**Kick-off: four-axis palletizing robot arm, 10 kg, 1500 mm**

A packaging group wants to end the hand stacking of cartons at its line ends, and to load small presses with the same machine. It runs and repairs its own equipment, so a stopped arm costs it twice. We plan 300 a year, at a middle price.

What it needs:

- Carry 10 kg, gripper included, 1500 mm from the swing axis, and keep the load level everywhere.
- Raise the tool face at least 800 mm above the robot's foot, 1.1 m out.
- Swing at least 150° each way, and hold any carton heading during the whole swing.
- Move at 130°/s or more at the swing and both arm joints, and at 200°/s at the tool. Return to a taught place within 0.5 mm.
- Hold the load when the power fails.
- Work two shifts a day in a dry hall with cardboard dust, at 5 to 45 °C.
- Weigh no more than 180 kg, the limit of the sites' lifting gear.

What it must fit:

- Existing plinths with a 300 x 300 mm top and M10 anchors.
- A 220 V supply of 3 kW. The control cabinet stands apart and is bought.
- Grippers with an ISO 9409-1-50-4-M6 face, a 6 mm air tube and an eight-pole M12 plug.

The group's fitters must be able to change any motor on site with hand tools, and then go back to the taught positions without teaching them again.

We are a machine shop with a welding bay. There is no money for metal moulds or press tools, and only one of our machines takes long work.

# The design

## What hangs on the shoulder

Full reach sets the loads. Payload and wrist, about 10 kg each, then hang 1.237 m from the shoulder: 20 x 9.81 x 1.237 = 243 N m. With the arms and elbow parts I estimate 480 N m. At the elbow, 20 x 9.81 x 0.65 = 128 N m, or about 155 N m with the forearm. If the shoulder drive uses its 1500 N m peak while some 73 kg of arm and load hang 145 mm ahead, the pedestal sees 1500 + 73 x 9.81 x 0.145 = 1600 N m, from any side.

## Links that give 1500 mm

The shoulder lies 145 mm ahead of the swing axis and 430 mm up. The links are 615 and 650 mm, and the tool axis is 120 mm ahead of the wrist pivot. An elbow opened to 156° spans 1237 mm, so the reach is 145 + 1237 + 120 = 1502 mm, less about 1 mm because the upper arm stops 75.5° ahead of upright.

| Choice | Taken | Alternative | Why it loses |
|---|---|---|---|
| Level tool | two rod parallelograms in series | fifth servo at the wrist | puts 4.6 kg of motor and gearbox at the wrist, where weight costs most, and adds a drive to repair |
| Elbow drive | on the elbow | at the shoulder, with a push rod | takes about 190 N m off the shoulder, but a further rod with two joints adds play to the forearm, and a second gearbox has to fit beside the first |
| Shoulder weight | a larger gearbox | balancer and the 412 N m size | 412 is below 480, so the arm would depend on a spring that wears |
| Upper arm | cranked 65 mm sideways | straight | the tool would run 65 mm beside the swing axis, and its field would differ left and right |

## Rods that must not fold flat

Both parallelograms have a short side 232 mm long and 62 mm high, or 240 mm direct. The front one folds flat with the forearm 15° above level, so the controller stops it at 5°. There the rod still has 240 x sin 10° = 42 mm of leverage, and levelling takes 20 x 9.81 x 0.12 / 0.042 = 560 N. I allow 1.5 kN for starts and stops.

At 5.5° a horn on the forearm meets a buffer on the front rod's upper pin. At the elbow drive's 610 N m peak the pin takes 610 / 0.237 = 2.6 kN. The rear rod takes up to 610 / 0.140 = 4.4 kN, with the upper arm leaning fully back. Its 22 x 4 mm tube buckles at about 53 kN over 615 mm.

The rear rod has an M16 x 2 thread at one end and M16 x 1.5 at the other. A turn changes its length by 0.5 mm, which levels the tool finely.

## Four drives, three kinds of motor

An arc minute at 1.5 m is 0.44 mm, so gearing with several arc minutes of play is out. Axes 1 to 3 get cycloidal reducers whose main bearings also form the joints. Axis 4 gets a strain-wave unit with a crossed-roller bearing.

| Axis | Motor | Ratio | Continuous torque | Needed | Speed at 3000 rpm |
|---|---|---|---|---|---|
| 1 swing | 1.5 kW, 4.8 N m | 105 | 4.8 x 105 x 0.8 = 403 N m | acceleration only | 171°/s |
| 2 shoulder | 1.8 kW, 5.7 N m | 121 | 5.7 x 121 x 0.8 = 552 N m | 480 N m | 149°/s |
| 3 elbow | 750 W, 2.4 N m | 121 | 2.4 x 121 x 0.8 = 232 N m | 155 N m | 149°/s |
| 4 tool | 750 W, 2.4 N m | 81 turns per turn | 63 N m, the reducer's limit | acceleration only | 222°/s |

Axes 1 to 3 are set to 148°/s. Axes 3 and 4 use the same type of motor, which saves the operator a spare. Every motor has a spring-applied brake; on axis 2 it holds 12 x 121 = 1450 N m.

## Stops that outlast a runaway

Axis 1 ends at a post on the pedestal, made for 30 kN, three times the drive's peak. Axis 2 ends at two dogs on the arm, made for 80 kN, five times the peak. Such a blow would press a dog's dowel into the arm's iron with 80,000 / (12 x 14) = 480 MPa, so it may leave a mark. Axis 3 has two cast lugs that meet a buffered pin. At the drive's peak this 16 mm pin takes 610 / 0.09 = 6.8 kN, about 10 mm from its root: 6800 x 10 / 402 = 170 MPa in bending, a fifth of what its steel bears. All contacts are padded with polyurethane.

## Pieces for 300 a year

Sand-casting patterns are affordable at this volume, and metal moulds are excluded. Castings get 1 to 1.5° of draft on most walls and 2 mm of stock on most machined faces.

| Pieces | Material | Process |
|---|---|---|
| Foot, walls, posts, top plate | mild steel S235, 14 to 20 mm | laser-cut, welded; top seat milled after welding |
| Base plate, rod anchor | mild steel S235 | laser-cut, machined |
| Turntable, both arms | ductile iron | cored sand casting, milled, main seats bored |
| Elbow triangle | ductile iron | sand-cast; hub and pin bores cut in one set-up |
| Wrist body | aluminium A356 | cored sand casting, milled |
| Front rod | aluminium 6061-T6 | milled from bar |
| Tool flange, seal ring | aluminium 6061-T6 | turned, drilled |
| Rear rod | structural steel S355 | sawn tube, tapped |
| Shafts, pins, wrist sleeve | alloy steel 42CrMo4 | turned, ground |
| Stop post, block, dogs | alloy steel 42CrMo4 | milled from tempered bar |
| Shoulder stop | steel C45 | milled |
| Spacers, cup rings, wrist cap | steel C45 | turned |
| Connector box, cable guide, outlet bracket | steel DC01, 2 to 2.5 mm | laser-cut, folded |
| Buffers and pads | rubber (polyurethane) | cut from tube and strip |
| Battery board | FR4 | etched, components placed |

Both arms and the front rod need the long machine. That makes 900 pieces a year, and its hours for them have still to be added up. It also bores the arms' seats to size and distance: H7, P7 for the wrist bearings, and 0.1 mm in position are common boring work and need no grinder. Iron makes the arms stiff but heavy, and the shoulder drive pays for it.

Motors, reducers, bearings, seals, rod ends, plugs and the encoders' battery cell are bought.

## Ten lines across a turning base

Four motor cables, four encoder cables, the air tube and the gripper's signal cable leave the connector box through one elbow gland. They cross axis 1 in 1200 mm of conduit, looped behind the robot. Six lines go on through the hollow upper arm, and two of these end at an air union and an M12 socket on the wrist.

## Building it, and opening it again

The pedestal is welded and gets its base plate. The turntable, with both reducers in it, is lowered on and screwed from below through holes in the foot. Motors 1 and 2, upper arm, forearm, triangle, wrist, rods and connector box follow.

Motors 1 to 3 pull out together with their input gears. On 2 and 3 the brake leaves with the motor. A prop that slips would drop the arm on the fitter, so shoulder and elbow are each locked at zero by a 9.8 mm pin of tempered 42CrMo4. The shoulder's goes through the stop into the arm's ring and takes 480 / 0.0915 = 5.2 kN; the elbow's goes through the upper arm into a lug of the forearm and takes 155 / 0.084 = 1.8 kN. The first sees 70 MPa in shear and about 200 MPa in bending, a quarter of what its steel bears, and presses on the arm's iron with about 150 MPa, too little to mark it. The shoulder's pin enters from below, so a rubber ring in a groove near its grip keeps it in until the arm rests on it. The arm is lowered onto its pin before the motor is unscrewed. A dead motor can't drive the arm to its pin, so the site's lifting gear must carry the arm there while the brake is opened. A gauge pin through a pair of reamed holes finds each axis's zero again: 6 mm on axes 1 and 4, and 10 mm on 2 and 3, where the locking pins use the same holes. On axis 4 the outer hole is in the seal ring, which comes off with motor 4. By the play of its screws alone it could go back 0.5 / 62.5 rad = 0.46° turned, so two 4 mm dowels fix it to the wrist body; round a single one it would still turn by the play of its spigot. Their holes are reamed through ring and body together, and 0.01 mm of play over the 123 mm between them lets the ring turn by less than 0.01°. They don't stand quite opposite each other, so the ring goes on only one way.

## Against the brief

| Target | Verdict |
|---|---|
| 10 kg at 1500 mm | met by calculation: 1501 mm; 480 of 550 N m at the shoulder, 155 of 230 at the elbow |
| Level load | met by the rods; accuracy to be tested |
| 800 mm up, 1.1 m out | met: 894 mm |
| Swing 150° | met: 165° each way |
| Any heading held | met by the axis: needs 180 + 165 = 345°, has 360° each way; for the gripper's lines see below |
| 130 and 200°/s | met: 148 and 222°/s |
| Within 0.5 mm | to be tested |
| Load held without power | met by the brakes: 1450 N m against 480 at the shoulder, 3.2 x 121 = 387 against 155 at the elbow |
| Two shifts, dust, 5 to 45 °C | to be tested, once the reducers' life and the motors' heat at 45 °C are worked out for a real cycle |
| 180 kg | met: 157 kg rated mass, with harness and grease |
| Plinth and anchors | size met: foot 245 x 230 mm on 300 x 300, eight 12 mm holes; anchors not shown: the group has to give their pattern, and their pull under the 1600 N m has to be checked |
| 220 V, 3 kW | to be tested: the motors add up to 4.8 kW, so they must not all work fully at once; the controller caps their total draw at 2.5 kW, which leaves 0.5 kW for brakes, gripper, controls and the drives' losses, and may lengthen the cycle |
| Gripper face and lines | met up to the wrist: four M6 on 50 mm, 6 mm air union, eight-pole M12 socket; from there the lines must follow the gripper 360° each way, and the model has no guide for them yet |
| Small presses loaded | not shown: the wrist stands 178 + 62 + 26 = 266 mm above the tool face, and the group has to tell us its presses' openings |
| Motor change on site | met for 1, and for 2 and 3 while they can still drive the arm to its locking pin; missed for a dead 2 or 3, which needs the lifting gear as well; motor 4 needs only hand tools, but flange, seal ring and reducer come off first |
| Taught positions kept | to be tested with the gauge pins |
| Middle price | not costed |

Trade-offs I accept:

- The shoulder works at 87% of its continuous torque at full reach.
- The wrist's lever and its pin reach 138 mm ahead of the tool axis, so the arm cannot place close to a wall.
- The tool face never rises above 924 mm; taller stacks need a higher plinth.
- Axis 4 and the forearm's lower limit have no hard stop, only the controller's. This one stays open: what an overrun would strike or tear decides whether they need stops too.
- The conduit needs about 600 mm behind the swing axis. It bends to about R 110, just over three times its diameter; that rests on an estimate of its stiffness, and is to be checked against the maker's minimum.

Locking and gauge pins are loose tools that come with the robot, so the model below has only their holes. It has nothing yet that brings an arm with a dead motor 2 or 3 to its pin by hand; that has still to be worked out. The power cap is set in the cabinet and changes no piece.

design.py (build123d, millimetres) builds the pieces and their assembly, and ends with product, the parts list, where each made piece names the folder of its shop programs. Part 1 of 4:

FILE: design.py
"""Four-axis palletizing robot: 1500 mm reach, 10 kg payload, two levelling parallelograms."""
import math
from functools import cache
from typing import NamedTuple

from build123d import *


X, Y, Z = Vector(1, 0, 0), Vector(0, 1, 0), Vector(0, 0, 1)
PITCH = {3: 0.5, 4: 0.7, 5: 0.8, 6: 1.0, 8: 1.25, 10: 1.5, 16: 2.0}
CLEAR = {3: 3.4, 4: 4.5, 5: 5.5, 6: 6.6, 8: 9.0, 10: 11.0}
HEAD = {3: 5.5, 4: 7.0, 5: 8.5, 6: 10.0, 8: 13.0, 10: 16.0}
LEAD = 0.5  # lead-in chamfer of bores and spigots
RAMP, RAMP_ANGLE = 2.5, 20  # lead-in of a bore that an O-ring enters, ISO 3601-2
SLIP = 0.02  # comes off a shaft or spigot that slides into an H7 bore
TIGHT = 0.03  # comes off a bore that a bearing's cup is pressed into, P7, and is added to a pressed pin
DRAFT = 1.5  # of sand castings, degrees
STOCK = 2  # on cast faces that are machined
DRILL_POINT, JIG_POINT = 140, 118

# ---------------------------------------------------------------- axes and links
SHOULDER_AHEAD, SHOULDER_HEIGHT = 145, 430
UPPER_LENGTH, FORE_LENGTH = 615, 650
NOSE, DROP = 120, 178  # tool face from the wrist pivot
CRANK_RUN, CRANK_RISE = 232, 62  # short side of both parallelograms
LEAN, DROOP = 4.5, 42.5
ELBOW_ANGLE = 90 - LEAN - DROOP
AXIS_1_RANGE, AXIS_4_RANGE = 165, 360
AXIS_2_FORWARD, AXIS_2_BACK = 80, 35
ELBOW_SHUT, ELBOW_OPEN = 31, 156
FORE_RISE = 5  # of the forearm above level, at most
OVERRUN = 0.5  # from the end of a range to its buffer, degrees
ZERO_PIN = 6  # a gauge pin passes through two reamed holes across each axis when that stands at zero
LOCK_PIN, LOCK_DEPTH = 10, 16  # on axes 2 and 3 these holes also take a locking pin, which holds 480 and 155 N m while the motor is out
PAYLOAD = 10


def polar(r, angle):
    return r * math.cos(math.radians(angle)), r * math.sin(math.radians(angle))


def circle_of(count, pcd, centre, axis=Z, start=0.0):
    """Points of a bolt circle; the first lies at the angle start from X."""
    plane = Plane(centre, x_dir=X, z_dir=axis)
    return [plane.from_local_coords(polar(pcd / 2, start + 360 * k / count)) for k in range(count)]


class Holes(NamedTuple):
    """Like holes in one face. kind: through, blind, tap, tap through, ream or ream through; sink: a counterbore's diameter and depth; fine: a fine pitch."""
    at: list
    out: Vector
    d: float
    depth: float
    kind: str = "through"
    sink: tuple = ()
    point: float = DRILL_POINT
    fine: float = 0

    @property
    def pitch(self):
        return self.fine or PITCH[self.d]

    @property
    def drill(self):
        return round(self.d - self.pitch, 2) if "tap" in self.kind else self.d - 0.2 if "ream" in self.kind else self.d

    @property
    def drill_depth(self):
        return self.depth + (1.6 * self.pitch if self.kind == "tap" else 0.6 if self.kind == "ream" else 0)

    def profile(self):
        r, core = self.d / 2, self.drill / 2
        mouth = [(self.sink[0] / 2, 0), (self.sink[0] / 2, -self.sink[1]), (r, -self.sink[1])] if self.sink else [(r, 0)]
        if "through" in self.kind:
            return [(0, 0), *mouth, (r, -self.depth), (0, -self.depth)]
        point = core / math.tan(math.radians(self.point / 2))
        if self.kind == "ream" and self.point == JIG_POINT:  # a hand-fed reamer runs to the drill's shoulder
            return [(0, 0), *mouth, (r, -self.drill_depth), (core, -self.drill_depth), (0, -self.drill_depth - point)]
        below = [(core, -self.depth), (core, -self.drill_depth)] if core < r else []
        return [(0, 0), *mouth, (r, -self.depth), *below, (0, -self.drill_depth - point)]


class Seat(NamedTuple):
    """A stepped bore: (diameter, depth from the face), widest first. fits: the steps that are H7; these and the mouth have a lead-in. sealed: the step that an O-ring enters."""
    at: list
    out: Vector
    steps: list
    fits: tuple = (0,)
    sealed: int = None

    def profile(self):
        points, top = [(0, 0)], 0
        for k, (d, depth) in enumerate(self.steps):
            wide, long = (RAMP * math.tan(math.radians(RAMP_ANGLE)), RAMP) if k == self.sealed else (LEAD, LEAD)
            mouth = [(d / 2 + wide, -top), (d / 2, -top - long)] if k == 0 or k in self.fits else [(d / 2, -top)]
            points += [*mouth, (d / 2, -depth)]
            top = depth
        return [*points, (0, -top)]


class MotorSize(NamedTuple):
    frame: float
    flange: float
    body: float  # lengths from the mounting face
    length: float
    pilot: float
    pcd: float
    screw: int
    shaft: float
    shaft_length: float
    rotor: float
    stack: float
    plug_at: float


class ReducerSize(NamedTuple):
    output: float
    body: float
    flange: float
    case_from: float  # lengths from the output face
    flange_from: float
    flange_to: float
    case_length: float
    length: float
    case_pcd: float
    case_screw: int
    output_pcd: float
    output_screw: int
    ratio: float


class Circlip(NamedTuple):
    """DIN 472."""
    bore: float
    thick: float
    groove: float
    groove_width: float


# ---------------------------------------------------------------- bought drives
MOTOR_1 = MotorSize(110, 13, 118, 145, 95, 130, 8, 22, 50, 58, 50, 55)
MOTOR_2 = MotorSize(120, 13, 131, 164, 95, 130, 8, 22, 50, 64, 60, 80)
MOTOR_SMALL = MotorSize(76, 8, 116, 116, 70, 90, 5, 19, 35, 40, 45, 76)
PILOT_HEIGHT, PILOT_DEPTH, PILOT_4_DEPTH = 3, 4, 5.5
PLUG_D, PLUG_BOX, PLUG_REACH, PLUG_DROP = 22, 26, 62, 48
RV_LARGE = ReducerSize(130, 155, 183, 12.5, 25, 45, 58, 69.5, 169, 8, 104, 10, 121)  # catalogue size 60, axis 2
RV_MEDIUM = ReducerSize(118, 136, 159, 5, 14, 39, 54, 65.5, 148, 6, 92, 10, 105)  # catalogue size 42, axis 1
RV_SMALL = ReducerSize(94, 113, 133, 5, 14, 34, 50, 58, 123, 5, 72, 8, 121)  # catalogue size 25, axis 3
REDUCERS, REGISTER_DEPTH, WAVE_RATIO = (RV_MEDIUM, RV_LARGE, RV_SMALL), 19.5, 80
OUTPUT_DOWEL, OUTPUT_DOWEL_DEPTH, DIAMOND = 6, 8, (2.2, 3.8)  # clocks each link on its carrier
CASE_SCREWS, OUTPUT_SCREWS, RING_PINS = 16, 9, 40
PINION_FROM, SLEEVE_FROM = 11, 5  # input gear: from the front of the case, from the motor's face
SLEEVE = {22: 35, 19: 30}  # motor shaft: outside of the input gear
INPUT_SEAL = {22: (35, 52, 7), 19: (30, 42, 7)}
ORING_CORD, ORING_GROOVE, ORING_WIDE, LIP_GRIP = 2, 1.5, 2.7, 0.9
GEAR_WASHER = (6.7, 11, 1)  # bonded seal: no grease creeps along the gear's screw to the motor
GREASE_THREAD, GREASE_PITCH = 8, 1  # DIN 906
WAVE_CASE, WAVE_OUTPUT, WAVE_PILOT = 110, 85, 50  # strain wave unit, size 25
WAVE_CASE_FROM, WAVE_LENGTH = 14, 36
WAVE_CAM, WAVE_CAM_FROM, WAVE_CAM_T = 60.2, 16, 10
OLDHAM_NECK, OLDHAM_T, OLDHAM_KEY, OLDHAM_FLOAT = 14, 4, (6, 3), 0.3  # the coupling lets the wave generator centre itself in the flexspline
WAVE_CASE_PCD, WAVE_CASE_SCREWS, WAVE_OUTPUT_PCD, WAVE_OUTPUT_SCREWS = 101, 12, 72, 8


def case_circle(size, centre, axis=Z):
    return circle_of(CASE_SCREWS, size.case_pcd, centre, axis, 180 / CASE_SCREWS)


def output_circle(size, centre, axis=Z):
    return circle_of(OUTPUT_SCREWS, size.output_pcd, centre, axis)


def output_dowel(size, centre, out):
    return Holes(circle_of(1, size.output_pcd, centre, out, 180), out, OUTPUT_DOWEL, OUTPUT_DOWEL_DEPTH, "ream")


def motor_circle(size, centre, axis=Z):
    return circle_of(4, size.pcd, centre, axis, 45)


def grease_port(point, out):
    return Holes([point], out, GREASE_THREAD, 10, "tap", fine=GREASE_PITCH)


def motor_seat(size, wall, depth=PILOT_DEPTH):
    """The pilot of a motor and the seat of the lip seal behind it."""
    inner, outer, width = INPUT_SEAL[size.shaft]
    return [(size.pilot, depth), (outer, depth + 1 + width), (inner + 6, wall)]


# ---------------------------------------------------------------- pedestal (floor coordinates)
FOOT_X, FOOT_Y, FOOT_T, FOOT_R = 245, 230, 16, 15
FOOT_PAD, FOOT_RELIEF = 60, 4
TOP_X, TOP_Y, TOP_T, TOP_R, TOP_Z = 220, 204, 14, 8, 250
TOP_PAD_X, TOP_PAD_Y, TOP_PAD_T = 36, 64, 4
WALL_T, WALL_Y, WALL_FRONT, WALL_REAR, WALL_TOE = 20, 90, -86, 95, 10
WALL_TOP = TOP_Z - TOP_T
POST_W, POST_T = 30, WALL_T
POST_H = WALL_TOP - TOP_PAD_T - FOOT_T
BASE_X, BASE_Y, BASE_T, BASE_CORNER = 216, 184, 10, 16
BASE_BOSS, BASE_BOSS_T, BASE_SPIGOT, BASE_SPIGOT_T, BASE_PLAY = 170, 7, 124, 3, 0.2
BASE_TOP = TOP_Z + BASE_T
SEAT_Z = 303  # underside of the turntable
OUTPUT_1_Z = SEAT_Z - RV_MEDIUM.flange_to
# Stop of axis 1: a padded block, let into the turntable's underside, meets a post whose foot is keyed into the base plate. Both bear 30 kN, three times the drive's peak.
STOP_1_R, STOP_1_H, STOP_1_PLAY, STOP_1_BOLTS = (82, 111), 24, 0.1, [(-101, y) for y in (-6, 6)]
STOP_1_SPAN = 180 - AXIS_1_RANGE - OVERRUN  # from the block's middle to that of the post when they meet
CUSHION_T, CUSHION_W, CUSHION_H, CUSHION_FROM = 6, 20, 18, 88
STOP_POST_W, STOP_POST_T, STOP_POST_H, STOP_FOOT_W, STOP_FOOT_H, STOP_PLAY = 16, 20, 45, 72, 24, 0.3
STOP_POST_X, STOP_BOLTS_Y = (BASE_X - STOP_POST_T) / 2, (-25, 25)
ZERO_1_AT = (-96, 32)
BASE_BOLTS = [(sx * 84, sy * 70) for sx in (1, -1) for sy in (1, -1)]

SHEET, BEND_R = 2, 2
BOX_FRONT, BOX_REAR, BOX_HALF, BOX_BOTTOM, BOX_TOP = -28, 127, 63, 31, 125
BOX_LIP, CORNER_GAP, BEAD = 19, 0.2, 4
GASKET_W, GASKET_T, GASKET_GAP = 9, 4, 2.5
TRAY_HALF, TRAY_TOP = BOX_HALF - SHEET, BOX_TOP - SHEET - GASKET_GAP
BOX_FEET = [(x, side * y) for x, y in ((-12, 22), (114, 45)) for side in (-1, 1)]
COVER_SCREWS = [(x, -1, BOX_BOTTOM + 12) for x in (-10, 110)] + [(x, 1, BOX_TOP - 12) for x in (45, 110)]
SOCKET_Y, SOCKET_Z, SOCKET_HOLES, SOCKET_CUT = 28, 77, (32, 70), (35, 52)  # heavy-duty housing, size 6B
SOCKET_SCREWS = [(s * SOCKET_Y + a * SOCKET_HOLES[0] / 2, SOCKET_Z + b * SOCKET_HOLES[1] / 2) for s in (-1, 1) for a in (-1, 1) for b in (-1, 1)]
CONDUIT_D, CONDUIT_GRIP = 34, 20  # corrugated conduit NW 29
GLAND_X, GLAND_D, GLAND_BORE, GLAND_BEND, GLAND_RISE, GLAND_REACH = 6, 32, 27, 30, 35, 52  # its elbow fitting on the cover
AIR_INLET, AIR_THREAD, AIR_REAR, TOOL_THREAD, TOOL_REAR = (108, 51), 14, 16, 16, 12  # bulkhead fittings of the gripper's lines
EARTH_AT = (84, -24)
BOARD_X, BOARD_Y, BOARD_T, BOARD_AT, STANDOFF = 80, 56, 1.6, (32, -8), 8
BOARD_HOLES = [(sx * (BOARD_X / 2 - 5), sy * (BOARD_Y / 2 - 5)) for sx in (-1, 1) for sy in (-1, 1)]
BOARD_PLUG_X, CELL_AT, CELL_PITCH = 33, (-33, -8), 52
CELL_RIVETS = [(CELL_AT[0] + x, CELL_AT[1] + y) for x, y in ((2.75, 6), (CELL_PITCH - 2.75, -6))]  # of the AA holder
BOARD_POSTS = [(BOARD_AT[0] + x, BOARD_AT[1] + y) for x, y in BOARD_HOLES]
CLINCH_HOLE, CLINCH_BODY, STANDOFF_HOLE = {4: 5.4, 5: 6.4}, {4: 7.9, 5: 8.7}, 4.2
TOOTHED = {4: (4.3, 8, 0.5), 5: (5.3, 10, 0.6)}  # DIN 6798; they bite through the paint and earth cover and pedestal

ANCHOR_HOLES = Holes([(sx * 109, sy * y, FOOT_T) for sx in (1, -1) for sy in (1, -1) for y in (102, 79)], Z, 12, FOOT_T)
FOOT_BOX_HOLES = Holes([(x, y, FOOT_RELIEF) for x, y in BOX_FEET], -Z, CLEAR[5], FOOT_T - FOOT_RELIEF, sink=(11, 7.5))
FOOT_DRIVER_HOLES = Holes(output_circle(RV_MEDIUM, (0, 0, FOOT_T)), Z, 18, FOOT_T - FOOT_RELIEF)  # a straight driver reaches the screws of reducer 1
TOP_SEAT = Seat([(0, 0, TOP_Z)], Z, [(BASE_SPIGOT, TOP_T)])
TOP_HOLES = Holes([(x, y, TOP_Z) for x, y in BASE_BOLTS], Z, 10, TOP_T + TOP_PAD_T, "tap through")
TOP_STOP_HOLES = Holes([(STOP_POST_X, y, TOP_Z) for y in STOP_BOLTS_Y], Z, 8, TOP_T, "tap through")
TOP_ZERO_HOLE = Holes([(*ZERO_1_AT, TOP_Z)], Z, ZERO_PIN + 3, TOP_T)
BASE_SEAT = Seat([(0, 0, BASE_TOP + BASE_BOSS_T)], Z, [(RV_MEDIUM.output, BASE_TOP + BASE_BOSS_T - OUTPUT_1_Z)])
BASE_OUTPUT_HOLES = Holes(output_circle(RV_MEDIUM, (0, 0, OUTPUT_1_Z)), Z, CLEAR[10], OUTPUT_1_Z - TOP_Z + BASE_SPIGOT_T)
BASE_HOLES = Holes([(x, y, BASE_TOP) for x, y in BASE_BOLTS], Z, CLEAR[10], BASE_T)
BASE_DOWEL = output_dowel(RV_MEDIUM, (0, 0, OUTPUT_1_Z), Z)
BASE_ZERO_HOLE = Holes([(*ZERO_1_AT, BASE_TOP)], Z, ZERO_PIN, BASE_T, "ream through")
STOP_POST_HOLES = Holes([(y, STOP_FOOT_H, 0) for y in STOP_BOLTS_Y], Y, CLEAR[8], STOP_FOOT_H, sink=(14, 9))

# ---------------------------------------------------------------- turntable (z from its underside)
DRUM_R, DRUM_H, DRUM_TAPER, DRUM_EDGE, DRUM_UNDER, MOTOR_1_Z = 88, 46, 11, 12, -4, 63
SKIRT_R, SKIRT_H = 85, 22  # it hides the flange of reducer 1
SHELF_Z, RIM_W, RIM_Y, TOE_X, TOE_R = 11, 10, 45, -144, 18  # the shelf under motor 2 runs on as a rim up the shoulder's web
HUB_R, HUB_NEAR, HUB_FAR, TURN_PARTING = RV_LARGE.flange / 2, 56, 103, 61
HUB_Z = SHOULDER_HEIGHT - SEAT_Z
MOTOR_2_Y, OUTPUT_2_Y, CHAMBER_2_Y = 40, 125, 54
BLOCK_REAR, BLOCK_TOP = 82, 160
SIDE_PAD_Y, SIDE_PAD_W, SIDE_PAD_Z, REAR_PAD_X, REAR_PAD_Y, PORT_1_X = -87, 69, 27, 88, -18, 81
LUG_ANGLES, LUG_R, LUG_W = (45, 202.5), (100, 95), 16
GUIDE_T, GUIDE_W, GUIDE_X, GUIDE_TOP, GUIDE_FOOT, GUIDE_RUN, GUIDE_TAIL, GUIDE_LIP, GUIDE_ANGLE = 2.5, 30, 104, 39, 33, 61, 34, 10, 42
ANCHOR_T, ANCHOR_EYE = 20, 21
ANCHOR_PIN = (CRANK_RUN - SHOULDER_AHEAD, HUB_Z + CRANK_RISE)
ANCHOR_ROWS = (80, 140)
ANCHOR_BOLTS = [(x, z) for x in (4, 60) for z in ANCHOR_ROWS]
ANCHOR_DOWELS = [(32, z) for z in ANCHOR_ROWS]
CLIP_AT, CLIP_BORE, ARM_CLIP_BORE, CLIP_NECK, POST_SPACER = (32, 106), 28, 20, 10, 16  # harness clips
LEAD_CLIP_BORE = 8
CONDUIT_CLIPS = [(GUIDE_X + x, 7) for x in (26, 48)]  # they hold the conduit's upper end on the guide
# Stop of axis 2: two dowelled dogs on the arm's ring meet the pads of a dowelled block. They bear 80 kN, five times the drive's peak.
DOG_ANGLE, DOG_W, DOG_SEAT, DOG_R, DOG_LENGTH = 106, 32, 87.5, 101.5, 42
DOG_BOLTS, DOG_DOWEL = [(5, -11.5), (5, 11.5)], (-7, 0)  # the first size runs towards the face that strikes
STOP_DOWEL, STOP_DOWEL_LENGTH, STOP_DOWEL_DEPTH = 12, 24, 14  # shut in between two blind holes
STOP_DOWEL_ROOM = STOP_DOWEL_LENGTH - STOP_DOWEL_DEPTH + 0.2
STOP_2_R, STOP_2_H, STOP_2_SPAN, STOP_2_BOLTS = (93, 119), 46, 32, (-10.5, 10.5)  # span: from its middle to that of a dog that meets it
PAD_T, PAD_W, PAD_LENGTH, PAD_FROM = 8, 16, 40, 91
STOP_2_ANGLE = 90 - LEAN + AXIS_2_FORWARD + OVERRUN + DOG_ANGLE + STOP_2_SPAN
STOP_2_MIDDLE, ZERO_2_Y = sum(STOP_2_R) / 2, 136
HUB_CENTRE = Vector(-SHOULDER_AHEAD, 0, HUB_Z)


def on_hub(r, angle, y):
    x, z = polar(r, angle)
    return HUB_CENTRE + Vector(x, y, z)


def under_drum(x, y):
    """A point on the cast underside, which rises from the parting by the draft."""
    return Vector(x, y, DRUM_UNDER + (TURN_PARTING - y) * math.tan(math.radians(DRAFT)))


CHAMBER_1_D, CHAMBER_1_Z = 104, 30
REDUCER_1_SEAT = Seat([(0, 0, -SKIRT_H)], -Z, [(RV_MEDIUM.flange + 1, SKIRT_H), (RV_MEDIUM.body, SKIRT_H + REGISTER_DEPTH), (CHAMBER_1_D, SKIRT_H + CHAMBER_1_Z)], (1,), 1)
REDUCER_1_HOLES = Holes(case_circle(RV_MEDIUM, (0, 0, 0)), -Z, RV_MEDIUM.case_screw, 12, "tap")
STOP_1_SEAT_HOLES = Holes([(x, y, SHELF_Z) for x, y in STOP_1_BOLTS], Z, CLEAR[6], SHELF_Z, sink=(11, 2))
DRUM_ZERO_HOLE = Holes([under_drum(*ZERO_1_AT)], -Z, ZERO_PIN, SHELF_Z - DRUM_UNDER, "ream through")
MOTOR_1_SEAT = Seat([(0, 0, MOTOR_1_Z)], Z, motor_seat(MOTOR_1, MOTOR_1_Z - CHAMBER_1_Z), (0, 1))
MOTOR_1_HOLES = Holes(motor_circle(MOTOR_1, (0, 0, MOTOR_1_Z)), Z, 8, 14, "tap")
CASE_2_Y = OUTPUT_2_Y - RV_LARGE.flange_to
REDUCER_2_SEAT = Seat([on_hub(0, 0, HUB_FAR)], Y, [(RV_LARGE.flange + 2, HUB_FAR - CASE_2_Y), (RV_LARGE.body, HUB_FAR - CASE_2_Y + 15.5), (116, HUB_FAR - CHAMBER_2_Y)], (1,), 1)
REDUCER_2_HOLES = Holes(case_circle(RV_LARGE, on_hub(0, 0, CASE_2_Y), Y), Y, RV_LARGE.case_screw, 17, "tap")
MOTOR_2_SEAT = Seat([on_hub(0, 0, MOTOR_2_Y)], -Y, motor_seat(MOTOR_2, CHAMBER_2_Y - MOTOR_2_Y), (0, 1))
MOTOR_2_HOLES = Holes(motor_circle(MOTOR_2, on_hub(0, 0, MOTOR_2_Y), Y), -Y, 8, 14, "tap")
ANCHOR_SEAT_HOLES = Holes([(x, HUB_FAR, z) for x, z in ANCHOR_BOLTS], Y, 8, 17, "tap")
ANCHOR_SEAT_DOWELS = Holes([(x, HUB_FAR, z) for x, z in ANCHOR_DOWELS], Y, 6, 10, "ream")
WALL_FIXING = Holes(ANCHOR_SEAT_HOLES.at, Y, ANCHOR_SEAT_HOLES.drill, HUB_FAR - TURN_PARTING)  # drilled through, for the fixture
DRUM_FIXING = Holes([under_drum(x, 49) for x in (-75, 75)], -Z, CLEAR[6], DRUM_H - DRUM_UNDER)  # for the fixture
STOP_2_SEAT_HOLES = Holes([on_hub(STOP_2_MIDDLE, STOP_2_ANGLE + a, HUB_FAR) for a in STOP_2_BOLTS], Y, 10, 20, "tap")
STOP_2_SEAT_DOWEL = Holes([on_hub(STOP_2_MIDDLE, STOP_2_ANGLE, HUB_FAR)], Y, STOP_DOWEL, STOP_DOWEL_DEPTH, "ream")
LEAD_CLIP_HOLE = Holes([(REAR_PAD_X, -8, 33)], X, 5, 9, "tap", point=JIG_POINT)
SIDE_PAD_HOLES = Holes([(x, SIDE_PAD_Y, SIDE_PAD_Z + z) for x, z in ((-23, -7), (-23, 7), (0, 0), (23, -7), (23, 7))], -Y, 5, 7, "tap")
GUIDE_SEAT_HOLES = Holes([(REAR_PAD_X, y, 21) for y in (-8, 8)], X, 5, 9, "tap", point=JIG_POINT)
PORTS_1 = [grease_port((PORT_1_X, -31, 26), X), grease_port((0, HUB_FAR, 26), Y)]  # grease in and out
PORTS_2 = [grease_port(on_hub(r, a, 67), on_hub(1, a, 0) - HUB_CENTRE) for r, a in zip(LUG_R, LUG_ANGLES)]


def grease_way(port, length):
    """The drilling that goes on from a plug's thread into the grease chamber."""
    return Holes(port.at, port.out, port.drill, length, "blind", point=JIG_POINT)


GREASE_WAYS_1 = [grease_way(PORTS_1[0], 46), grease_way(PORTS_1[1], 54)]
GREASE_WAYS_2 = [grease_way(port, r - 75) for port, r in zip(PORTS_2, LUG_R)]

# ---------------------------------------------------------------- links: x along the link, z across the robot, away from the motors
RING_R, RING_NEAR, RING_FAR = 90, 109, 152
HEAD_R, HEAD_NEAR, HEAD_FAR = 72, 44, 87
UPPER_T, UPPER_WALL, UPPER_WIDE, UPPER_NARROW = 41, 12, 126, 105
CRANK_FROM, CRANK_TO = 120, 500
UPPER_HOLES, UPPER_HOLE_D = (160, 310, 488), 38
UPPER_CABLE_IN, UPPER_CABLE_OUT, CABLE_SLOT_IN, CABLE_SLOT_OUT = 232, 460, (70, 34), (46, 15)
UPPER_PAD, UPPER_PAD_Z = 108, RING_NEAR - 1
OUTPUT_3_Y, HEAD_POCKET, HEAD_FLOOR, SHAFT_PCD, SHAFT_SCREWS = 48, 92, 64, 110, 6
# Stop of axis 3: two cast lugs of the forearm meet a buffered pin in the upper arm
STOP_3_R, STOP_3_PIN, STOP_3_DEPTH, BUFFER_3_D, BUFFER_3_LENGTH, FORE_LUG_R, FORE_LUG_W = 90, 16, 28, 28, 17, 96, 20
STOP_3_SPAN = OVERRUN + round(math.degrees(math.asin((BUFFER_3_D + FORE_LUG_W - 1) / 2 / STOP_3_R)))
FORE_LUG_ANGLES = (STOP_3_SPAN - ELBOW_SHUT, -STOP_3_SPAN - ELBOW_OPEN)
ZERO_3_R = 84
RING_SEAT = Seat([(0, 0, RING_NEAR)], -Z, [(RV_LARGE.body + 4, 4.5), (RV_LARGE.output + 6, 11), (RV_LARGE.output, OUTPUT_2_Y - RING_NEAR)], (2,))
RING_DOWEL, HEAD_DOWEL = output_dowel(RV_LARGE, (0, 0, OUTPUT_2_Y), -Z), output_dowel(RV_SMALL, (UPPER_LENGTH, 0, OUTPUT_3_Y), -Z)
RING_HOLES = Holes(output_circle(RV_LARGE, (0, 0, RING_FAR)), Z, CLEAR[10], RING_FAR - OUTPUT_2_Y, sink=(18, 11))
HEAD_SEAT = Seat([(UPPER_LENGTH, 0, HEAD_NEAR)], -Z, [(RV_SMALL.output, OUTPUT_3_Y - HEAD_NEAR)])
HEAD_POCKET_SEAT = Seat([(UPPER_LENGTH, 0, HEAD_FAR)], Z, [(HEAD_POCKET, HEAD_FAR - HEAD_FLOOR)])
HEAD_HOLES = Holes(output_circle(RV_SMALL, (UPPER_LENGTH, 0, HEAD_FLOOR)), Z, CLEAR[8], HEAD_FLOOR - OUTPUT_3_Y)
HEAD_SHAFT_HOLES = Holes(circle_of(SHAFT_SCREWS, SHAFT_PCD, (UPPER_LENGTH, 0, HEAD_FAR)), Z, 6, 14, "tap")
UPPER_PAD_HOLES = Holes([(UPPER_PAD, y, UPPER_PAD_Z) for y in (-18, 18)], -Z, 6, 7, "tap")
UPPER_CLIP_HOLE = Holes([(72, -22, RING_FAR)], Z, 5, 10, "tap")
STOP_3_HOLE = Holes([(UPPER_LENGTH - STOP_3_R, 0, HEAD_NEAR)], -Z, STOP_3_PIN, STOP_3_DEPTH, "ream", point=JIG_POINT)
HEAD_ZERO_HOLE = Holes([Vector(UPPER_LENGTH, 0, HEAD_NEAR) - polar(ZERO_3_R, FORE_LUG_ANGLES[0] + ELBOW_ANGLE)], -Z, LOCK_PIN, HEAD_FAR - HEAD_NEAR, "ream through")
ZERO_2_OUT = Vector(polar(1, 90 - LEAN - STOP_2_ANGLE))
RING_ZERO_HOLE = Holes([ZERO_2_OUT * RING_R + Z * ZERO_2_Y], ZERO_2_OUT, LOCK_PIN, LOCK_DEPTH, "ream", point=JIG_POINT)
REAR_DOG_ANGLE = 360 - DOG_ANGLE - AXIS_2_FORWARD - AXIS_2_BACK - 2 * (OVERRUN + STOP_2_SPAN)
DOG_PLANES = [Plane((*polar(DOG_SEAT, a), (RING_NEAR + RING_FAR) / 2), x_dir=polar(1, a + turn), z_dir=polar(1, a)) for a, turn in ((-DOG_ANGLE, -90), (REAR_DOG_ANGLE, 90))]
DOG_SEAT_HOLES = [Holes([p.from_local_coords(b) for b in DOG_BOLTS], p.z_dir, 8, 12, "tap", point=JIG_POINT) for p in DOG_PLANES]
DOG_SEAT_DOWELS = [Holes([p.from_local_coords(DOG_DOWEL)], p.z_dir, STOP_DOWEL, STOP_DOWEL_DEPTH, "ream", point=JIG_POINT) for p in DOG_PLANES]

FORE_HALF, FORE_ROOT, FORE_TIP, FORE_RIM, FORE_WEB, FORE_WALL = 25, 61, 33, 9, 19, 6
FORE_HUB_R, FORE_HUB_NEAR, FORE_RING_R, FORE_RING_FAR = 71, -38, 73, 41
FORE_HOLES, MOUTH_R = ((121, 48), (374, 26), (584, 26)), 2
FORE_PADS, FORE_PAD_Z = (230, 488), 22
MOTOR_3_Y, MOTOR_3_RECESS = -22, 108
WRIST_BEARING, WRIST_SEAL, WRIST_CLIP = (20, 42, 15), (28, 42, 6), Circlip(42, 1.75, 44.5, 1.85)  # two 32004 in one bore, a circlip between their cups
CUP_RING_T, CUP_RING_PLAY = 3, 0.2  # a ring between each cup and the circlip gives the cage its room
WRIST_CUP_RING_BORE, TRI_CUP_RING_BORE = 37, 41  # the housing shoulders of 32004 and 32005
WRIST_CONE = WRIST_CLIP.thick / 2 + CUP_RING_T + WRIST_BEARING[2]
# Lift stop: a horn behind the forearm meets a buffer on the front rod's pin, well before that parallelogram folds flat
LIFT_BUFFER_D, LIFT_BUFFER_LENGTH, HORN_W, HORN_T, HORN_TOP = 40, 18, 26, 20, 60
LIFT_PIN = Vector(CRANK_RUN, CRANK_RISE).rotate(Axis.Z, -FORE_RISE - OVERRUN)
HORN_AT = (round(LIFT_PIN.X), round(LIFT_PIN.Y - (LIFT_BUFFER_D + HORN_T) / 2 + 1, 1))
CASE_3_Y = OUTPUT_3_Y - RV_SMALL.flange_to
REDUCER_3_SEAT = Seat([(0, 0, FORE_RING_FAR)], Z, [(RV_SMALL.flange + 1, FORE_RING_FAR - CASE_3_Y), (RV_SMALL.body, FORE_RING_FAR - CASE_3_Y + REGISTER_DEPTH), (78, 52)], (1,), 1)
REDUCER_3_HOLES = Holes(case_circle(RV_SMALL, (0, 0, CASE_3_Y)), Z, 5, 12, "tap")
MOTOR_3_DEPTH = MOTOR_3_Y - FORE_HUB_NEAR
MOTOR_3_SEAT = Seat([(0, 0, FORE_HUB_NEAR)], -Z, [(MOTOR_3_RECESS, MOTOR_3_DEPTH), (MOTOR_SMALL.pilot, MOTOR_3_DEPTH + 3.5), (INPUT_SEAL[19][1], FORE_RING_FAR - 52 - FORE_HUB_NEAR)], (1, 2))
MOTOR_3_HOLES = Holes(motor_circle(MOTOR_SMALL, (0, 0, MOTOR_3_Y)), -Z, 5, 10, "tap")
TIP_SEAT = Seat([(FORE_LENGTH, 0, FORE_HALF)], Z, [(WRIST_BEARING[1] - TIGHT, 2 * FORE_HALF)])
LUG_ZERO_HOLE = Holes([(*polar(ZERO_3_R, FORE_LUG_ANGLES[0]), FORE_RING_FAR)], Z, LOCK_PIN, LOCK_DEPTH, "ream")
FORE_PAD_T = FORE_PAD_Z - FORE_WEB + FORE_WALL
FORE_PAD_HOLES = [Holes([(x, y, s * FORE_PAD_Z) for y in (-10, 10)], Z * s, 5, depth, kind, point=JIG_POINT)
                  for x, s, depth, kind in ((FORE_PADS[1], 1, FORE_PAD_T, "tap through"), (FORE_PADS[1], -1, FORE_PAD_T, "tap through"), (FORE_PADS[0], -1, FORE_PAD_T + 2, "tap"))]
FORE_TIE_HOLES = Holes([(97, 18, -FORE_WEB), (569, 10, -FORE_WEB)], -Z, CLEAR[4], 2 * FORE_WEB)  # for cable ties
FORE_CLIP_HOLE = Holes([(165, -28, FORE_WEB)], Z, 5, FORE_WALL, "tap through")
PORTS_3 = [grease_port((*polar(FORE_HUB_R, a), -4), Vector(*polar(1, a))) for a in (157.5, -112.5)]
GREASE_WAYS_3 = [grease_way(port, FORE_HUB_R - 54.5) for port in PORTS_3]

TRI_NEAR, TRI_FAR, TRI_WEB, TRI_EYE, TRI_HUB_R = 98, 122, 8, 23, 36
TRI_MID, TRI_HUB_FAR = (TRI_NEAR + TRI_FAR) / 2, 160  # hub
PIN_D, PIN_HEAD, PIN_HEAD_T, PIN_THREAD, PIN_FAR, LEVER_PIN_HEAD = 17, 46, 4, 10, 123, 52
PIN_SLOT, PIN_SLOT_DEPTH = 2.5, 2  # a screwdriver holds the pin while its nut is tightened
PIN_NUT, TRI_NUT = (28, 7.4), (38, 10.5)  # GUK 17 x 1 and GUK 25 x 1.5
ROD_NEAR, ROD_T, ROD_W, ROD_EYE, ROD_RECESS = 64, 16, 22, 24, (12, 6, 36)  # it runs behind the wrist's lever, clear of motor 4
ROD_BEARING, ROD_BEARING_AT, CIRCLIP = (17, 35, 10), 4, Circlip(35, 1.5, 37, 1.6)  # 6003
SPACER_D, SPACER_T, BUFFER_SPACER_T = 22, 6, 26
FRONT_BOSS = ROD_NEAR + ROD_BEARING_AT + ROD_BEARING[2] + SPACER_T
FRONT_NUT = ROD_NEAR + ROD_BEARING_AT - BUFFER_SPACER_T
REAR_ROD_Y, BALL_W, ROD_END_D, ROD_END_LENGTH, TUBE_D, TUBE_FROM = 74, 14, 46, 69, 22, 50
REAR_BOSS, REAR_NUT = REAR_ROD_Y + BALL_W / 2 + SPACER_T, REAR_ROD_Y - BALL_W / 2
TRI_BEARING, TRI_SEAL, TRI_CLIP = (25, 47, 15), (32, 47, 6), Circlip(47, 1.75, 49.5, 1.85)  # two 32005 in one bore, a circlip between their cups
TRI_CLIP_AT = 123
TRI_BEARINGS_AT = (TRI_CLIP_AT - CUP_RING_T - TRI_BEARING[2], TRI_CLIP_AT + TRI_CLIP.thick + CUP_RING_T)
SHAFT_FLANGE, SHAFT_FLANGE_T, SHAFT_END, SHAFT_THREAD = 126, 10, 155, 14
TRI_SEAT = Seat([(0, 0, TRI_NEAR)], -Z, [(TRI_BEARING[1] - TIGHT, TRI_HUB_FAR - TRI_NEAR)])
TRI_PIN_HOLES = [Holes([(s * CRANK_RUN, CRANK_RISE, near)], -Z, PIN_D, PIN_FAR - near, "ream through") for s, near in ((1, FRONT_BOSS), (-1, REAR_BOSS))]
TRI_FIXING = Holes([(s * x, y, TRI_MID + TRI_WEB / 2) for s in (1, -1) for x, y in ((150, 68), (54, -6.5))], Z, CLEAR[5], TRI_WEB)  # for the fixture
SHAFT_HOLES = Holes(circle_of(SHAFT_SCREWS, SHAFT_PCD, (0, 0, HEAD_FAR + SHAFT_FLANGE_T)), Z, CLEAR[6], SHAFT_FLANGE_T, sink=(11, 6.2))
ROD_SEAT = Seat([(x, 0, ROD_NEAR) for x in (0, FORE_LENGTH)], -Z, [(ROD_BEARING[1] - TIGHT, ROD_BEARING_AT + ROD_BEARING[2]), (31, ROD_T)])

# ---------------------------------------------------------------- wrist: x forward from the pivot, y up
HOUSING_R, HOUSING_NECK_R, HOUSING_TOP, HOUSING_STEP, HOUSING_BOTTOM = 68, 62, -58, -95, -129
MOTOR_4_Y, OUTPUT_4_Y, MOTOR_4_PAD = -56, -136, (78, 70.5)
EAR_IN, EAR_OUT, EAR_R, EAR_BOSS_IN, EAR_FACE = 45, 53, 36, 27, 54
CAP_D, CAP_T, CAP_PCD, CAP_SPIGOT = 76, 8, 58, 2
# One shaft passes through both cones; its nut sets them through a sleeve that floats in the far ear, so that no length need be close
WRIST_SLEEVE, WRIST_NUT, WRIST_NUT_ROOM, WRIST_SHAFT_END, WRIST_THREAD = 23, (32, 8.4), (42, 14), 51.5, 12
LEVER_NEAR, LEVER_FACE = 41, ROD_NEAR + ROD_BEARING_AT - SPACER_T
SEAL_RING_D, SEAL_RING_T, SEAL_RING_BOTTOM, SEAL_RING_PCD, SEAL_RING_SCREWS = 116, 5, -156, 125, 16
OUTPUT_SEAL, SEAL_RING_GROOVE = (WAVE_OUTPUT, 100, 9), 112  # lip seal and O-ring
FLANGE_D, FLANGE_T = 108, 20
TOOL_PCD, TOOL_RECESS, TOOL_SCREW = 50, 31.5, 6  # ISO 9409-1-50-4-M6
CASE_4_Y = OUTPUT_4_Y + WAVE_LENGTH
REDUCER_4_SEAT = Seat([(NOSE, HOUSING_BOTTOM, 0)], -Y, [(WAVE_CASE, CASE_4_Y - HOUSING_BOTTOM), (88, 58)])
REDUCER_4_HOLES = Holes(circle_of(WAVE_CASE_SCREWS, WAVE_CASE_PCD, (NOSE, CASE_4_Y, 0), Y), -Y, 4, 10, "tap")
HOUSING_RING_HOLES = Holes(circle_of(SEAL_RING_SCREWS, SEAL_RING_PCD, (NOSE, HOUSING_BOTTOM, 0), Y), -Y, 4, 9, "tap")
# Two dowels fix the seal ring, and with it the zero of axis 4. They lie between its screws, not quite opposite, so that it fits only one way; ring and body are reamed together
SEAL_DOWEL, SEAL_DOWEL_LENGTH, SEAL_DOWEL_DEPTH = 4, 12, 7
SEAL_DOWEL_ANGLES = (180 / SEAL_RING_SCREWS, 180 - 180 / SEAL_RING_SCREWS)
HOUSING_DOWEL_HOLES = Holes([circle_of(1, SEAL_RING_PCD, (NOSE, HOUSING_BOTTOM, 0), Y, a)[0] for a in SEAL_DOWEL_ANGLES], -Y, SEAL_DOWEL, SEAL_DOWEL_DEPTH, "ream")
MOTOR_4_SEAT = Seat([(NOSE, MOTOR_4_Y, 0)], Y, motor_seat(MOTOR_SMALL, MOTOR_4_Y - HOUSING_BOTTOM - 58, PILOT_4_DEPTH), (0, 1))
MOTOR_4_HOLES = Holes(motor_circle(MOTOR_SMALL, (NOSE, MOTOR_4_Y, 0), Y), Y, 5, 10, "tap", point=JIG_POINT)
EAR_SEATS = [Seat([(0, 0, EAR_FACE)], Z, [WRIST_NUT_ROOM, (WRIST_SEAL[0], EAR_FACE - EAR_BOSS_IN)], (1,)), Seat([(0, 0, -EAR_FACE)], -Z, [(WRIST_SEAL[0], EAR_FACE - EAR_BOSS_IN)])]
EAR_HOLES = [Holes(circle_of(4, CAP_PCD, (0, 0, s * EAR_FACE)), Z * s, 5, 12, "tap") for s in (1, -1)]
LEVER_HOLE = Holes([(CRANK_RUN, CRANK_RISE, LEVER_FACE)], Z, PIN_D, LEVER_FACE - LEVER_NEAR, "ream through")
LEVER_FIXING = Holes([(x, y, EAR_OUT) for x, y in ((88, 34), (144, 44))], Z, CLEAR[5], EAR_OUT - EAR_IN)  # for the fixture, behind the motor
OUTLET_X, OUTLET_FOOT, OUTLET_H, OUTLET_Y, OUTLET_Z = 100, 25, 33, (-52, 14), 73  # the bracket of the gripper's air union and socket
OUTLETS = [(-39, AIR_THREAD), (-15, TOOL_THREAD)]
OUTLET_SEAT_HOLES = Holes([(116, y, EAR_OUT) for y in (-27, 5)], Z, 5, EAR_OUT - EAR_IN, "tap through")
TIE_MOUNT_W, TIE_MOUNT_T = 16, 5  # for the leads of motor 4 and the gripper's lines
TIE_MOUNT_HOLE = Holes([(53, 3, EAR_OUT)], Z, CLEAR[4], EAR_OUT - EAR_IN)
PORTS_4 = [grease_port(Vector(NOSE, -80, 0) + out * HOUSING_NECK_R, out) for out in (X.rotate(Axis.Y, -a) for a in (75, 105))]
GREASE_WAYS_4 = [grease_way(port, HOUSING_NECK_R - 42) for port in PORTS_4]
CAP_HOLES = Holes(circle_of(4, CAP_PCD, (0, 0, CAP_T)), Z, CLEAR[5], CAP_T, sink=(9.5, 5.2))
SEAL_RING_HOLES = Holes(circle_of(SEAL_RING_SCREWS, SEAL_RING_PCD, (0, 0, 0)), Z, CLEAR[4], SEAL_RING_T)
SEAL_RING_DOWEL_HOLES = Holes([circle_of(1, SEAL_RING_PCD, (0, 0, 0), Z, a)[0] for a in SEAL_DOWEL_ANGLES], Z, SEAL_DOWEL, SEAL_RING_T, "ream through")
FLANGE_LENGTH, FLANGE_SPIGOT = DROP + OUTPUT_4_Y, 3
ZERO_4_Y = -147
SEAL_RING_ZERO_HOLE = Holes([(0, -SEAL_RING_D / 2, ZERO_4_Y - HOUSING_BOTTOM)], -Y, ZERO_PIN, 12, "ream through")
FLANGE_ZERO_HOLE = Holes([(0, -WAVE_OUTPUT / 2, ZERO_4_Y + DROP)], -Y, ZERO_PIN, 8, "ream", point=JIG_POINT)
TOOL_SEAT = Seat([(0, 0, 0)], -Z, [(TOOL_RECESS, 7)])
FLANGE_HOLES = Holes(circle_of(WAVE_OUTPUT_SCREWS, WAVE_OUTPUT_PCD, (0, 0, 0), Z, 22.5), -Z, CLEAR[5], FLANGE_LENGTH, sink=(10, 20))
TOOL_HOLES = Holes(circle_of(4, TOOL_PCD, (0, 0, 0), Z, 45), -Z, TOOL_SCREW, 12, "tap")
TOOL_DOWEL = Holes(circle_of(1, TOOL_PCD, (0, 0, 0)), -Z, 6, 8, "ream")


# ================================================================ sketches and common features
def rounded(points, plane=Plane.XY):
    """A polygon; a third number is the radius of that corner."""
    with BuildSketch() as sketch:
        with BuildLine():
            Polyline([p[:2] for p in points], close=True)
        make_face()
        for x, y, *radius in points:
            if radius:
                fillet(sketch.vertices().sort_by_distance((x, y, 0))[0], radius[0])
    face = sketch.sketch.face()
    return plane * (face if face.normal_at().Z > 0 else -face)


def belt(circles, plane=Plane.XY):
    """The outline of a belt laid anticlockwise round circles (x, y, r); r = 0 is a corner, a negative r a hollow."""
    spans = []
    for (x0, y0, r0), (x1, y1, r1) in zip(circles, circles[1:] + circles[:1]):
        heading = math.degrees(math.atan2(y1 - y0, x1 - x0) - math.asin((r1 - r0) / math.hypot(x1 - x0, y1 - y0)))
        nx, ny = polar(1, heading - 90)
        spans.append(((x0 + r0 * nx, y0 + r0 * ny), (x1 + r1 * nx, y1 + r1 * ny), polar(1, heading)))
    with BuildSketch() as sketch:
        with BuildLine():
            for (start, end, heading), after in zip(spans, spans[1:] + spans[:1]):
                Line(start, end)
                if math.dist(end, after[0]) > 1e-6:
                    TangentArc(end, after[0], tangent=heading)
        make_face()
    face = sketch.sketch.face()
    return plane * (face if face.normal_at().Z > 0 else -face)


def slab(width, height, radius, centre=(0, 0), plane=Plane.XY):
    x, y = centre
    return rounded([(x + a * width / 2, y + b * height / 2, *([radius] if radius else [])) for a, b in ((-1, -1), (1, -1), (1, 1), (-1, 1))], plane)


def level(z):
    return Plane.XY.offset(z)


def across(y):
    """The upright plane at y, with x and z as its own x and y; its normal is -Y."""
    return Plane.XZ.offset(-y)


def turned(points):
    """A solid of revolution about Z from its half section (r, z)."""
    with BuildPart() as part:
        revolve(rounded(points, Plane.XZ), Axis.Z)
    return part.part


def disc(d, z0, z1, at=((0, 0),), mode=Mode.ADD):
    with Locations(*[(x, y, (z0 + z1) / 2) for x, y in at]):
        Cylinder(d / 2, abs(z1 - z0), mode=mode)


def block(x0, x1, y0, y1, z0, z1, mode=Mode.ADD):
    with Locations(((x0 + x1) / 2, (y0 + y1) / 2, (z0 + z1) / 2)):
        Box(abs(x1 - x0), abs(y1 - y0), abs(z1 - z0), mode=mode)


def boss(r, z0, z1, at=(0, 0), mode=Mode.ADD):
    """A round cast boss or pocket: r at z0, narrowing by the draft towards z1."""
    narrow = r - abs(z1 - z0) * math.tan(math.radians(DRAFT))
    with Locations(at):
        add(turned([(0, z0), (r, z0), (narrow, z1), (0, z1)]), mode=mode)


def hollow(mouth, depth, draft, radius):
    """What a cast pocket takes away behind its mouth, rounded at the floor."""
    with BuildPart() as pocket:
        extrude(mouth, depth, taper=draft)
        if radius:
            fillet(pocket.faces().sort_by(Axis(mouth.center(), mouth.normal_at()))[-1].edges(), radius)
    return pocket.part


def blend(radius, where=lambda edge: True):
    """Rounds the inside corners that the last feature has made."""
    fillet(edges(Select.NEW).filter_by(where), radius)


def cut(*features):
    """Takes holes and seats out of the part that is being built."""
    for feature in features:
        profile = feature.profile()
        tool = turned([(0, 0.6), (profile[1][0], 0.6), *profile[1:]])
        with Locations(*[Plane(p, z_dir=feature.out) for p in feature.at]):
            add(tool, mode=Mode.SUBTRACT)


def clip_groove(clip, z, at=(0, 0)):
    """The groove of a circlip that begins at z."""
    play = (clip.groove_width - clip.thick) / 2
    disc(clip.groove, z - play, z + clip.thick + play, [at], Mode.SUBTRACT)


def other_mouth(seat):
    """A bore that goes through, seen from its other end."""
    return seat._replace(at=[Vector(p) - seat.out * seat.steps[-1][1] for p in seat.at], out=-seat.out)


def strip(points, thickness, radius, plane):
    """The section of a bent sheet: points run along one face, the metal lies to their left, radius is inside each bend."""
    ways = [(Vector(*b) - Vector(*a)).normalized() for a, b in zip(points, points[1:])]
    one, other = [], []
    for point, before, after in zip(points, ways[:1] + ways, ways + ways[-1:]):
        normal = Z.cross(before + after) / (1 + before.dot(after))
        far, turn = Vector(*point) + normal * thickness, before.cross(after).Z
        one.append((*point, *([radius + thickness * (turn > 0)] if abs(turn) > 1e-6 else [])))
        other.append((far.X, far.Y, *([radius + thickness * (turn < 0)] if abs(turn) > 1e-6 else [])))
    return rounded(one + other[::-1], plane)


# ================================================================ pedestal
def corner_pads(width, depth, pad_x, pad_y, radius, z):
    return [slab(pad_x, pad_y, radius, (sx * (width - pad_x) / 2, sy * (depth - pad_y) / 2), level(z)) for sx in (1, -1) for sy in (1, -1)]


def make_foot_plate():
    with BuildPart() as plate:
        extrude(slab(FOOT_X, FOOT_Y, FOOT_R, plane=level(FOOT_RELIEF)), FOOT_T - FOOT_RELIEF)
        extrude(corner_pads(FOOT_X, FOOT_Y, FOOT_PAD, FOOT_PAD, FOOT_R, 0), FOOT_RELIEF)
        chamfer(plate.edges().group_by(Axis.Z)[-1], 1.5)
        cut(ANCHOR_HOLES, FOOT_BOX_HOLES, FOOT_DRIVER_HOLES)
    return plate.part


def make_top_plate():
    with BuildPart() as plate:
        extrude(slab(TOP_X, TOP_Y, TOP_R, plane=level(WALL_TOP)), TOP_T)
        extrude(corner_pads(TOP_X, TOP_Y, TOP_PAD_X, TOP_PAD_Y, TOP_R, WALL_TOP - TOP_PAD_T), TOP_PAD_T)
        chamfer(plate.edges().group_by(Axis.Z)[-1], 1.5)
        cut(TOP_SEAT, TOP_HOLES, TOP_STOP_HOLES, TOP_ZERO_HOLE)
    return plate.part


def make_side_wall():
    """Flat: x as on the robot, y is its height."""
    notch, under_pad = TOP_PAD_X - TOP_X / 2 + 0.5, WALL_TOP - TOP_PAD_T
    with BuildPart() as wall:
        extrude(belt([(WALL_FRONT - WALL_TOE, FOOT_T, 0), (WALL_REAR, FOOT_T, 0), (WALL_REAR - 18, 34, 18), (46, 158, -50), (43, 223, 14), (57, WALL_TOP, 0),
                      (notch, WALL_TOP, 0), (notch, under_pad, 0), (WALL_FRONT, under_pad, 0), (WALL_FRONT - WALL_TOE, FOOT_T + WALL_TOE + 3, -WALL_TOE),
                      (WALL_FRONT - WALL_TOE, FOOT_T + 2, 0)]), WALL_T)
        extrude(rounded([(-60, 176, 8), (-35, 176, 10), (3, 226, 8), (-60, 226, 8)]), WALL_T, mode=Mode.SUBTRACT)
        extrude(rounded([(-59, 30, 15), (47, 30, 16), (-39, 114, 8), (-59, 114, 7)]), WALL_T, mode=Mode.SUBTRACT)
    return wall.part


def make_front_post():
    with BuildPart() as post:
        block(0, POST_H, 0, POST_W, 0, POST_T)
    return post.part


def base_outline(z):
    x, y, c = BASE_X / 2, BASE_Y / 2, BASE_CORNER
    notch, half = x - STOP_POST_T - 2, STOP_FOOT_W / 2 + STOP_PLAY
    side = [(notch, half, 1.5), (x, half, 1), (x, y - c, 5), (x - c, y, 5), (c - x, y, 5), (-x, y - c, 5)]
    return rounded(side + [(a, -b, radius) for a, b, radius in side[::-1]], level(z))


def make_base_plate():
    with BuildPart() as plate:
        extrude(base_outline(TOP_Z), BASE_T)
        disc(BASE_BOSS, BASE_TOP, BASE_TOP + BASE_BOSS_T)
        disc(BASE_SPIGOT - BASE_PLAY, TOP_Z - BASE_SPIGOT_T, TOP_Z)
        chamfer(plate.edges().group_by(Axis.Z)[0], LEAD)
        cut(BASE_SEAT, BASE_OUTPUT_HOLES, BASE_HOLES, BASE_DOWEL, BASE_ZERO_HOLE)
    return plate.part


def stop_post_outline():
    side = [(STOP_FOOT_W / 2, 0, 1), (STOP_FOOT_W / 2, STOP_FOOT_H, 2), (STOP_POST_W / 2, STOP_FOOT_H, 4.5), (STOP_POST_W / 2, STOP_POST_H, 2)]
    return rounded(side + [(-a, b, radius) for a, b, radius in side[::-1]])


def make_stop_post():
    with BuildPart() as post:
        extrude(stop_post_outline(), STOP_POST_T / 2, both=True)
        cut(STOP_POST_HOLES)
    return post.part


def punch(points, out, d):
    cut(Holes(points, out, d, SHEET))


def tray_wall(width, middle, plane):
    """Above its bend, each wall of the tray widens to close the corners."""
    low = BOX_BOTTOM + 2 * SHEET + BEND_R
    return slab(width, TRAY_TOP - low, 0, (middle, (TRAY_TOP + low) / 2), plane)

def make_box_tray():
    bend = SHEET + BEND_R
    with BuildPart() as tray:
        ends = [(BOX_FRONT, TRAY_TOP), (BOX_FRONT, BOX_BOTTOM), (BOX_REAR, BOX_BOTTOM), (BOX_REAR, TRAY_TOP)]
        extrude(strip(ends, SHEET, BEND_R, Plane.XZ), TRAY_HALF - bend - SHEET, both=True)
        for x in (BOX_FRONT, BOX_REAR - SHEET):
            extrude(tray_wall(2 * (TRAY_HALF - CORNER_GAP), 0, Plane.YZ.offset(x)), SHEET)
        sides = [(-TRAY_HALF, TRAY_TOP), (-TRAY_HALF, BOX_BOTTOM), (TRAY_HALF, BOX_BOTTOM), (TRAY_HALF, TRAY_TOP)]
        extrude(strip(sides, SHEET, BEND_R, Plane.YZ.offset(BOX_FRONT + bend + SHEET)), BOX_REAR - BOX_FRONT - 2 * (bend + SHEET))
        for y in (TRAY_HALF, SHEET - TRAY_HALF):
            extrude(tray_wall(BOX_REAR - BOX_FRONT - 2 * (SHEET + CORNER_GAP), (BOX_FRONT + BOX_REAR) / 2, across(y)), SHEET)
        for side in (-1, 1):
            extrude(slab(*SOCKET_CUT, 3, (side * SOCKET_Y, SOCKET_Z), Plane.YZ.offset(BOX_REAR)), -SHEET, mode=Mode.SUBTRACT)
        punch([(BOX_REAR, y, z) for y, z in SOCKET_SCREWS], X, CLINCH_HOLE[4])
        for x, side, z in COVER_SCREWS:
            punch([(x, side * TRAY_HALF, z)], Y * side, CLINCH_HOLE[4])
        punch([(AIR_INLET[0], TRAY_HALF, AIR_INLET[1])], Y, AIR_THREAD + 0.4)
        punch([(x, y, BOX_BOTTOM) for x, y in BOX_FEET], -Z, CLINCH_HOLE[5])
        punch([(*EARTH_AT, BOX_BOTTOM)], -Z, CLINCH_HOLE[4])
        punch([(x, y, BOX_BOTTOM) for x, y in BOARD_POSTS], -Z, STANDOFF_HOLE)
    return tray.part


def make_box_cover():
    with BuildPart() as cover:
        section = [(BOX_HALF, BOX_TOP - BOX_LIP), (BOX_HALF, BOX_TOP), (-BOX_HALF, BOX_TOP), (-BOX_HALF, BOX_BOTTOM + SHEET)]
        extrude(strip(section, SHEET, BEND_R, Plane.YZ.offset(BOX_FRONT)), BOX_REAR - BOX_FRONT)
        for x, side, z in COVER_SCREWS:
            punch([(x, side * BOX_HALF, z)], Y * side, CLEAR[4])
        punch([(GLAND_X, 0, BOX_TOP)], Z, GLAND_D + 0.4)
    return cover.part


def make_battery_board():
    with BuildPart() as board:
        extrude(slab(BOARD_X, BOARD_Y, 0), BOARD_T)
        disc(3.2, 0, BOARD_T, BOARD_HOLES, Mode.SUBTRACT)
        disc(2.65, 0, BOARD_T, CELL_RIVETS, Mode.SUBTRACT)
    return board.part


# ================================================================ turntable
def sloping(z, angle):
    """A plane through the turntable's parting at height z, which falls towards -Y by that angle."""
    return Plane((0, TURN_PARTING, z), z_dir=Z.rotate(Axis.X, angle))


def turntable_drum():
    """The round cone with the seat of motor 1 on it. Behind the axis it runs straight into the wall, so that it draws"""
    half, beyond = MOTOR_1.frame / 2, 2 * TURN_PARTING
    with BuildPart() as drum:
        extrude(belt([(-DRUM_R - 2.5, beyond, 0), (0, 0, DRUM_R), (DRUM_R + 2.5, beyond, 0)], level(DRUM_UNDER - 2)), DRUM_H + 12, taper=DRUM_TAPER)
        split(bisect_by=sloping(DRUM_H, 1), keep=Keep.BOTTOM)
        fillet(drum.faces().sort_by(Axis.Z)[-1].edges().filter_by(lambda e: e.center().Y < TURN_PARTING), DRUM_EDGE)
        extrude(rounded([(-half - 2.2, 90, 13), (0.5 - half, -half - 0.5, 13), (half - 0.5, -half - 0.5, 13), (half + 2.2, 90, 13)], level(DRUM_H / 2)), DRUM_H + 4)
        blend(6)
        side = [(SIDE_PAD_W / 2, SIDE_PAD_Z - 13, 7), (SIDE_PAD_W / 2, SIDE_PAD_Z + 13, 7)]
        extrude(rounded([(0, SIDE_PAD_Z - 19, 90), *side, *[(-x, z, r) for x, z, r in side[::-1]]], across(-62)), -SIDE_PAD_Y - 62, taper=1)
        blend(2.5)
        fillet(drum.edges().group_by(Axis.Y)[0], 1.2)
        split(bisect_by=sloping(MOTOR_1_Z + 2 * STOCK, 1), keep=Keep.BOTTOM)
        split(bisect_by=sloping(DRUM_UNDER, -DRAFT), keep=Keep.TOP)
        split(bisect_by=across(TURN_PARTING), keep=Keep.TOP)
    return drum.part


def turntable_shelf(toe, hub):
    """The shelf under motor 2, which bends up round the toe and runs as a rim along the web's edge to the motor's seat."""
    x, z, r = toe
    run, rise = hub[0] - x, hub[1] - z
    up = Vector(polar(1, math.degrees(math.atan2(rise, run) + math.asin((hub[2] - r) / math.hypot(run, rise)))))
    crest = Vector(x, z) + up * 68 + Z.cross(up) * (r - RIM_W)
    section = belt([toe, (0, DRUM_UNDER, 0), (0, SHELF_Z, 0), (x, SHELF_Z + r - RIM_W, RIM_W - r), (*tuple(crest - up * 12 - Z.cross(up) * 6)[:2], -6),
                    (*tuple(crest - Z.cross(up) * 24)[:2], 0), (*tuple(crest + up * 14 - Z.cross(up) * 20)[:2], 0), (*tuple(crest)[:2], RIM_W)], across(TURN_PARTING))
    with BuildPart() as shelf:
        extrude(section, TURN_PARTING + 70, taper=DRAFT)
        plan = rounded([(-240, TURN_PARTING), (-240, RIM_Y), (x - 9, RIM_Y, 10), (-116, -16, 60), (-48, -68), (0, TURN_PARTING)], level(-20))
        extrude(plan, 140, mode=Mode.INTERSECT)
        lips = shelf.faces().filter_by(lambda f: abs(f.normal_at().Z) < 0.001 and f.center().Y < TURN_PARTING - 1 and f.center().X < -50)
        fillet([e for f in lips for e in f.edges() if sum(e in g.edges() for g in lips) == 1 and e.center().X < -50], 3)
    return shelf.part
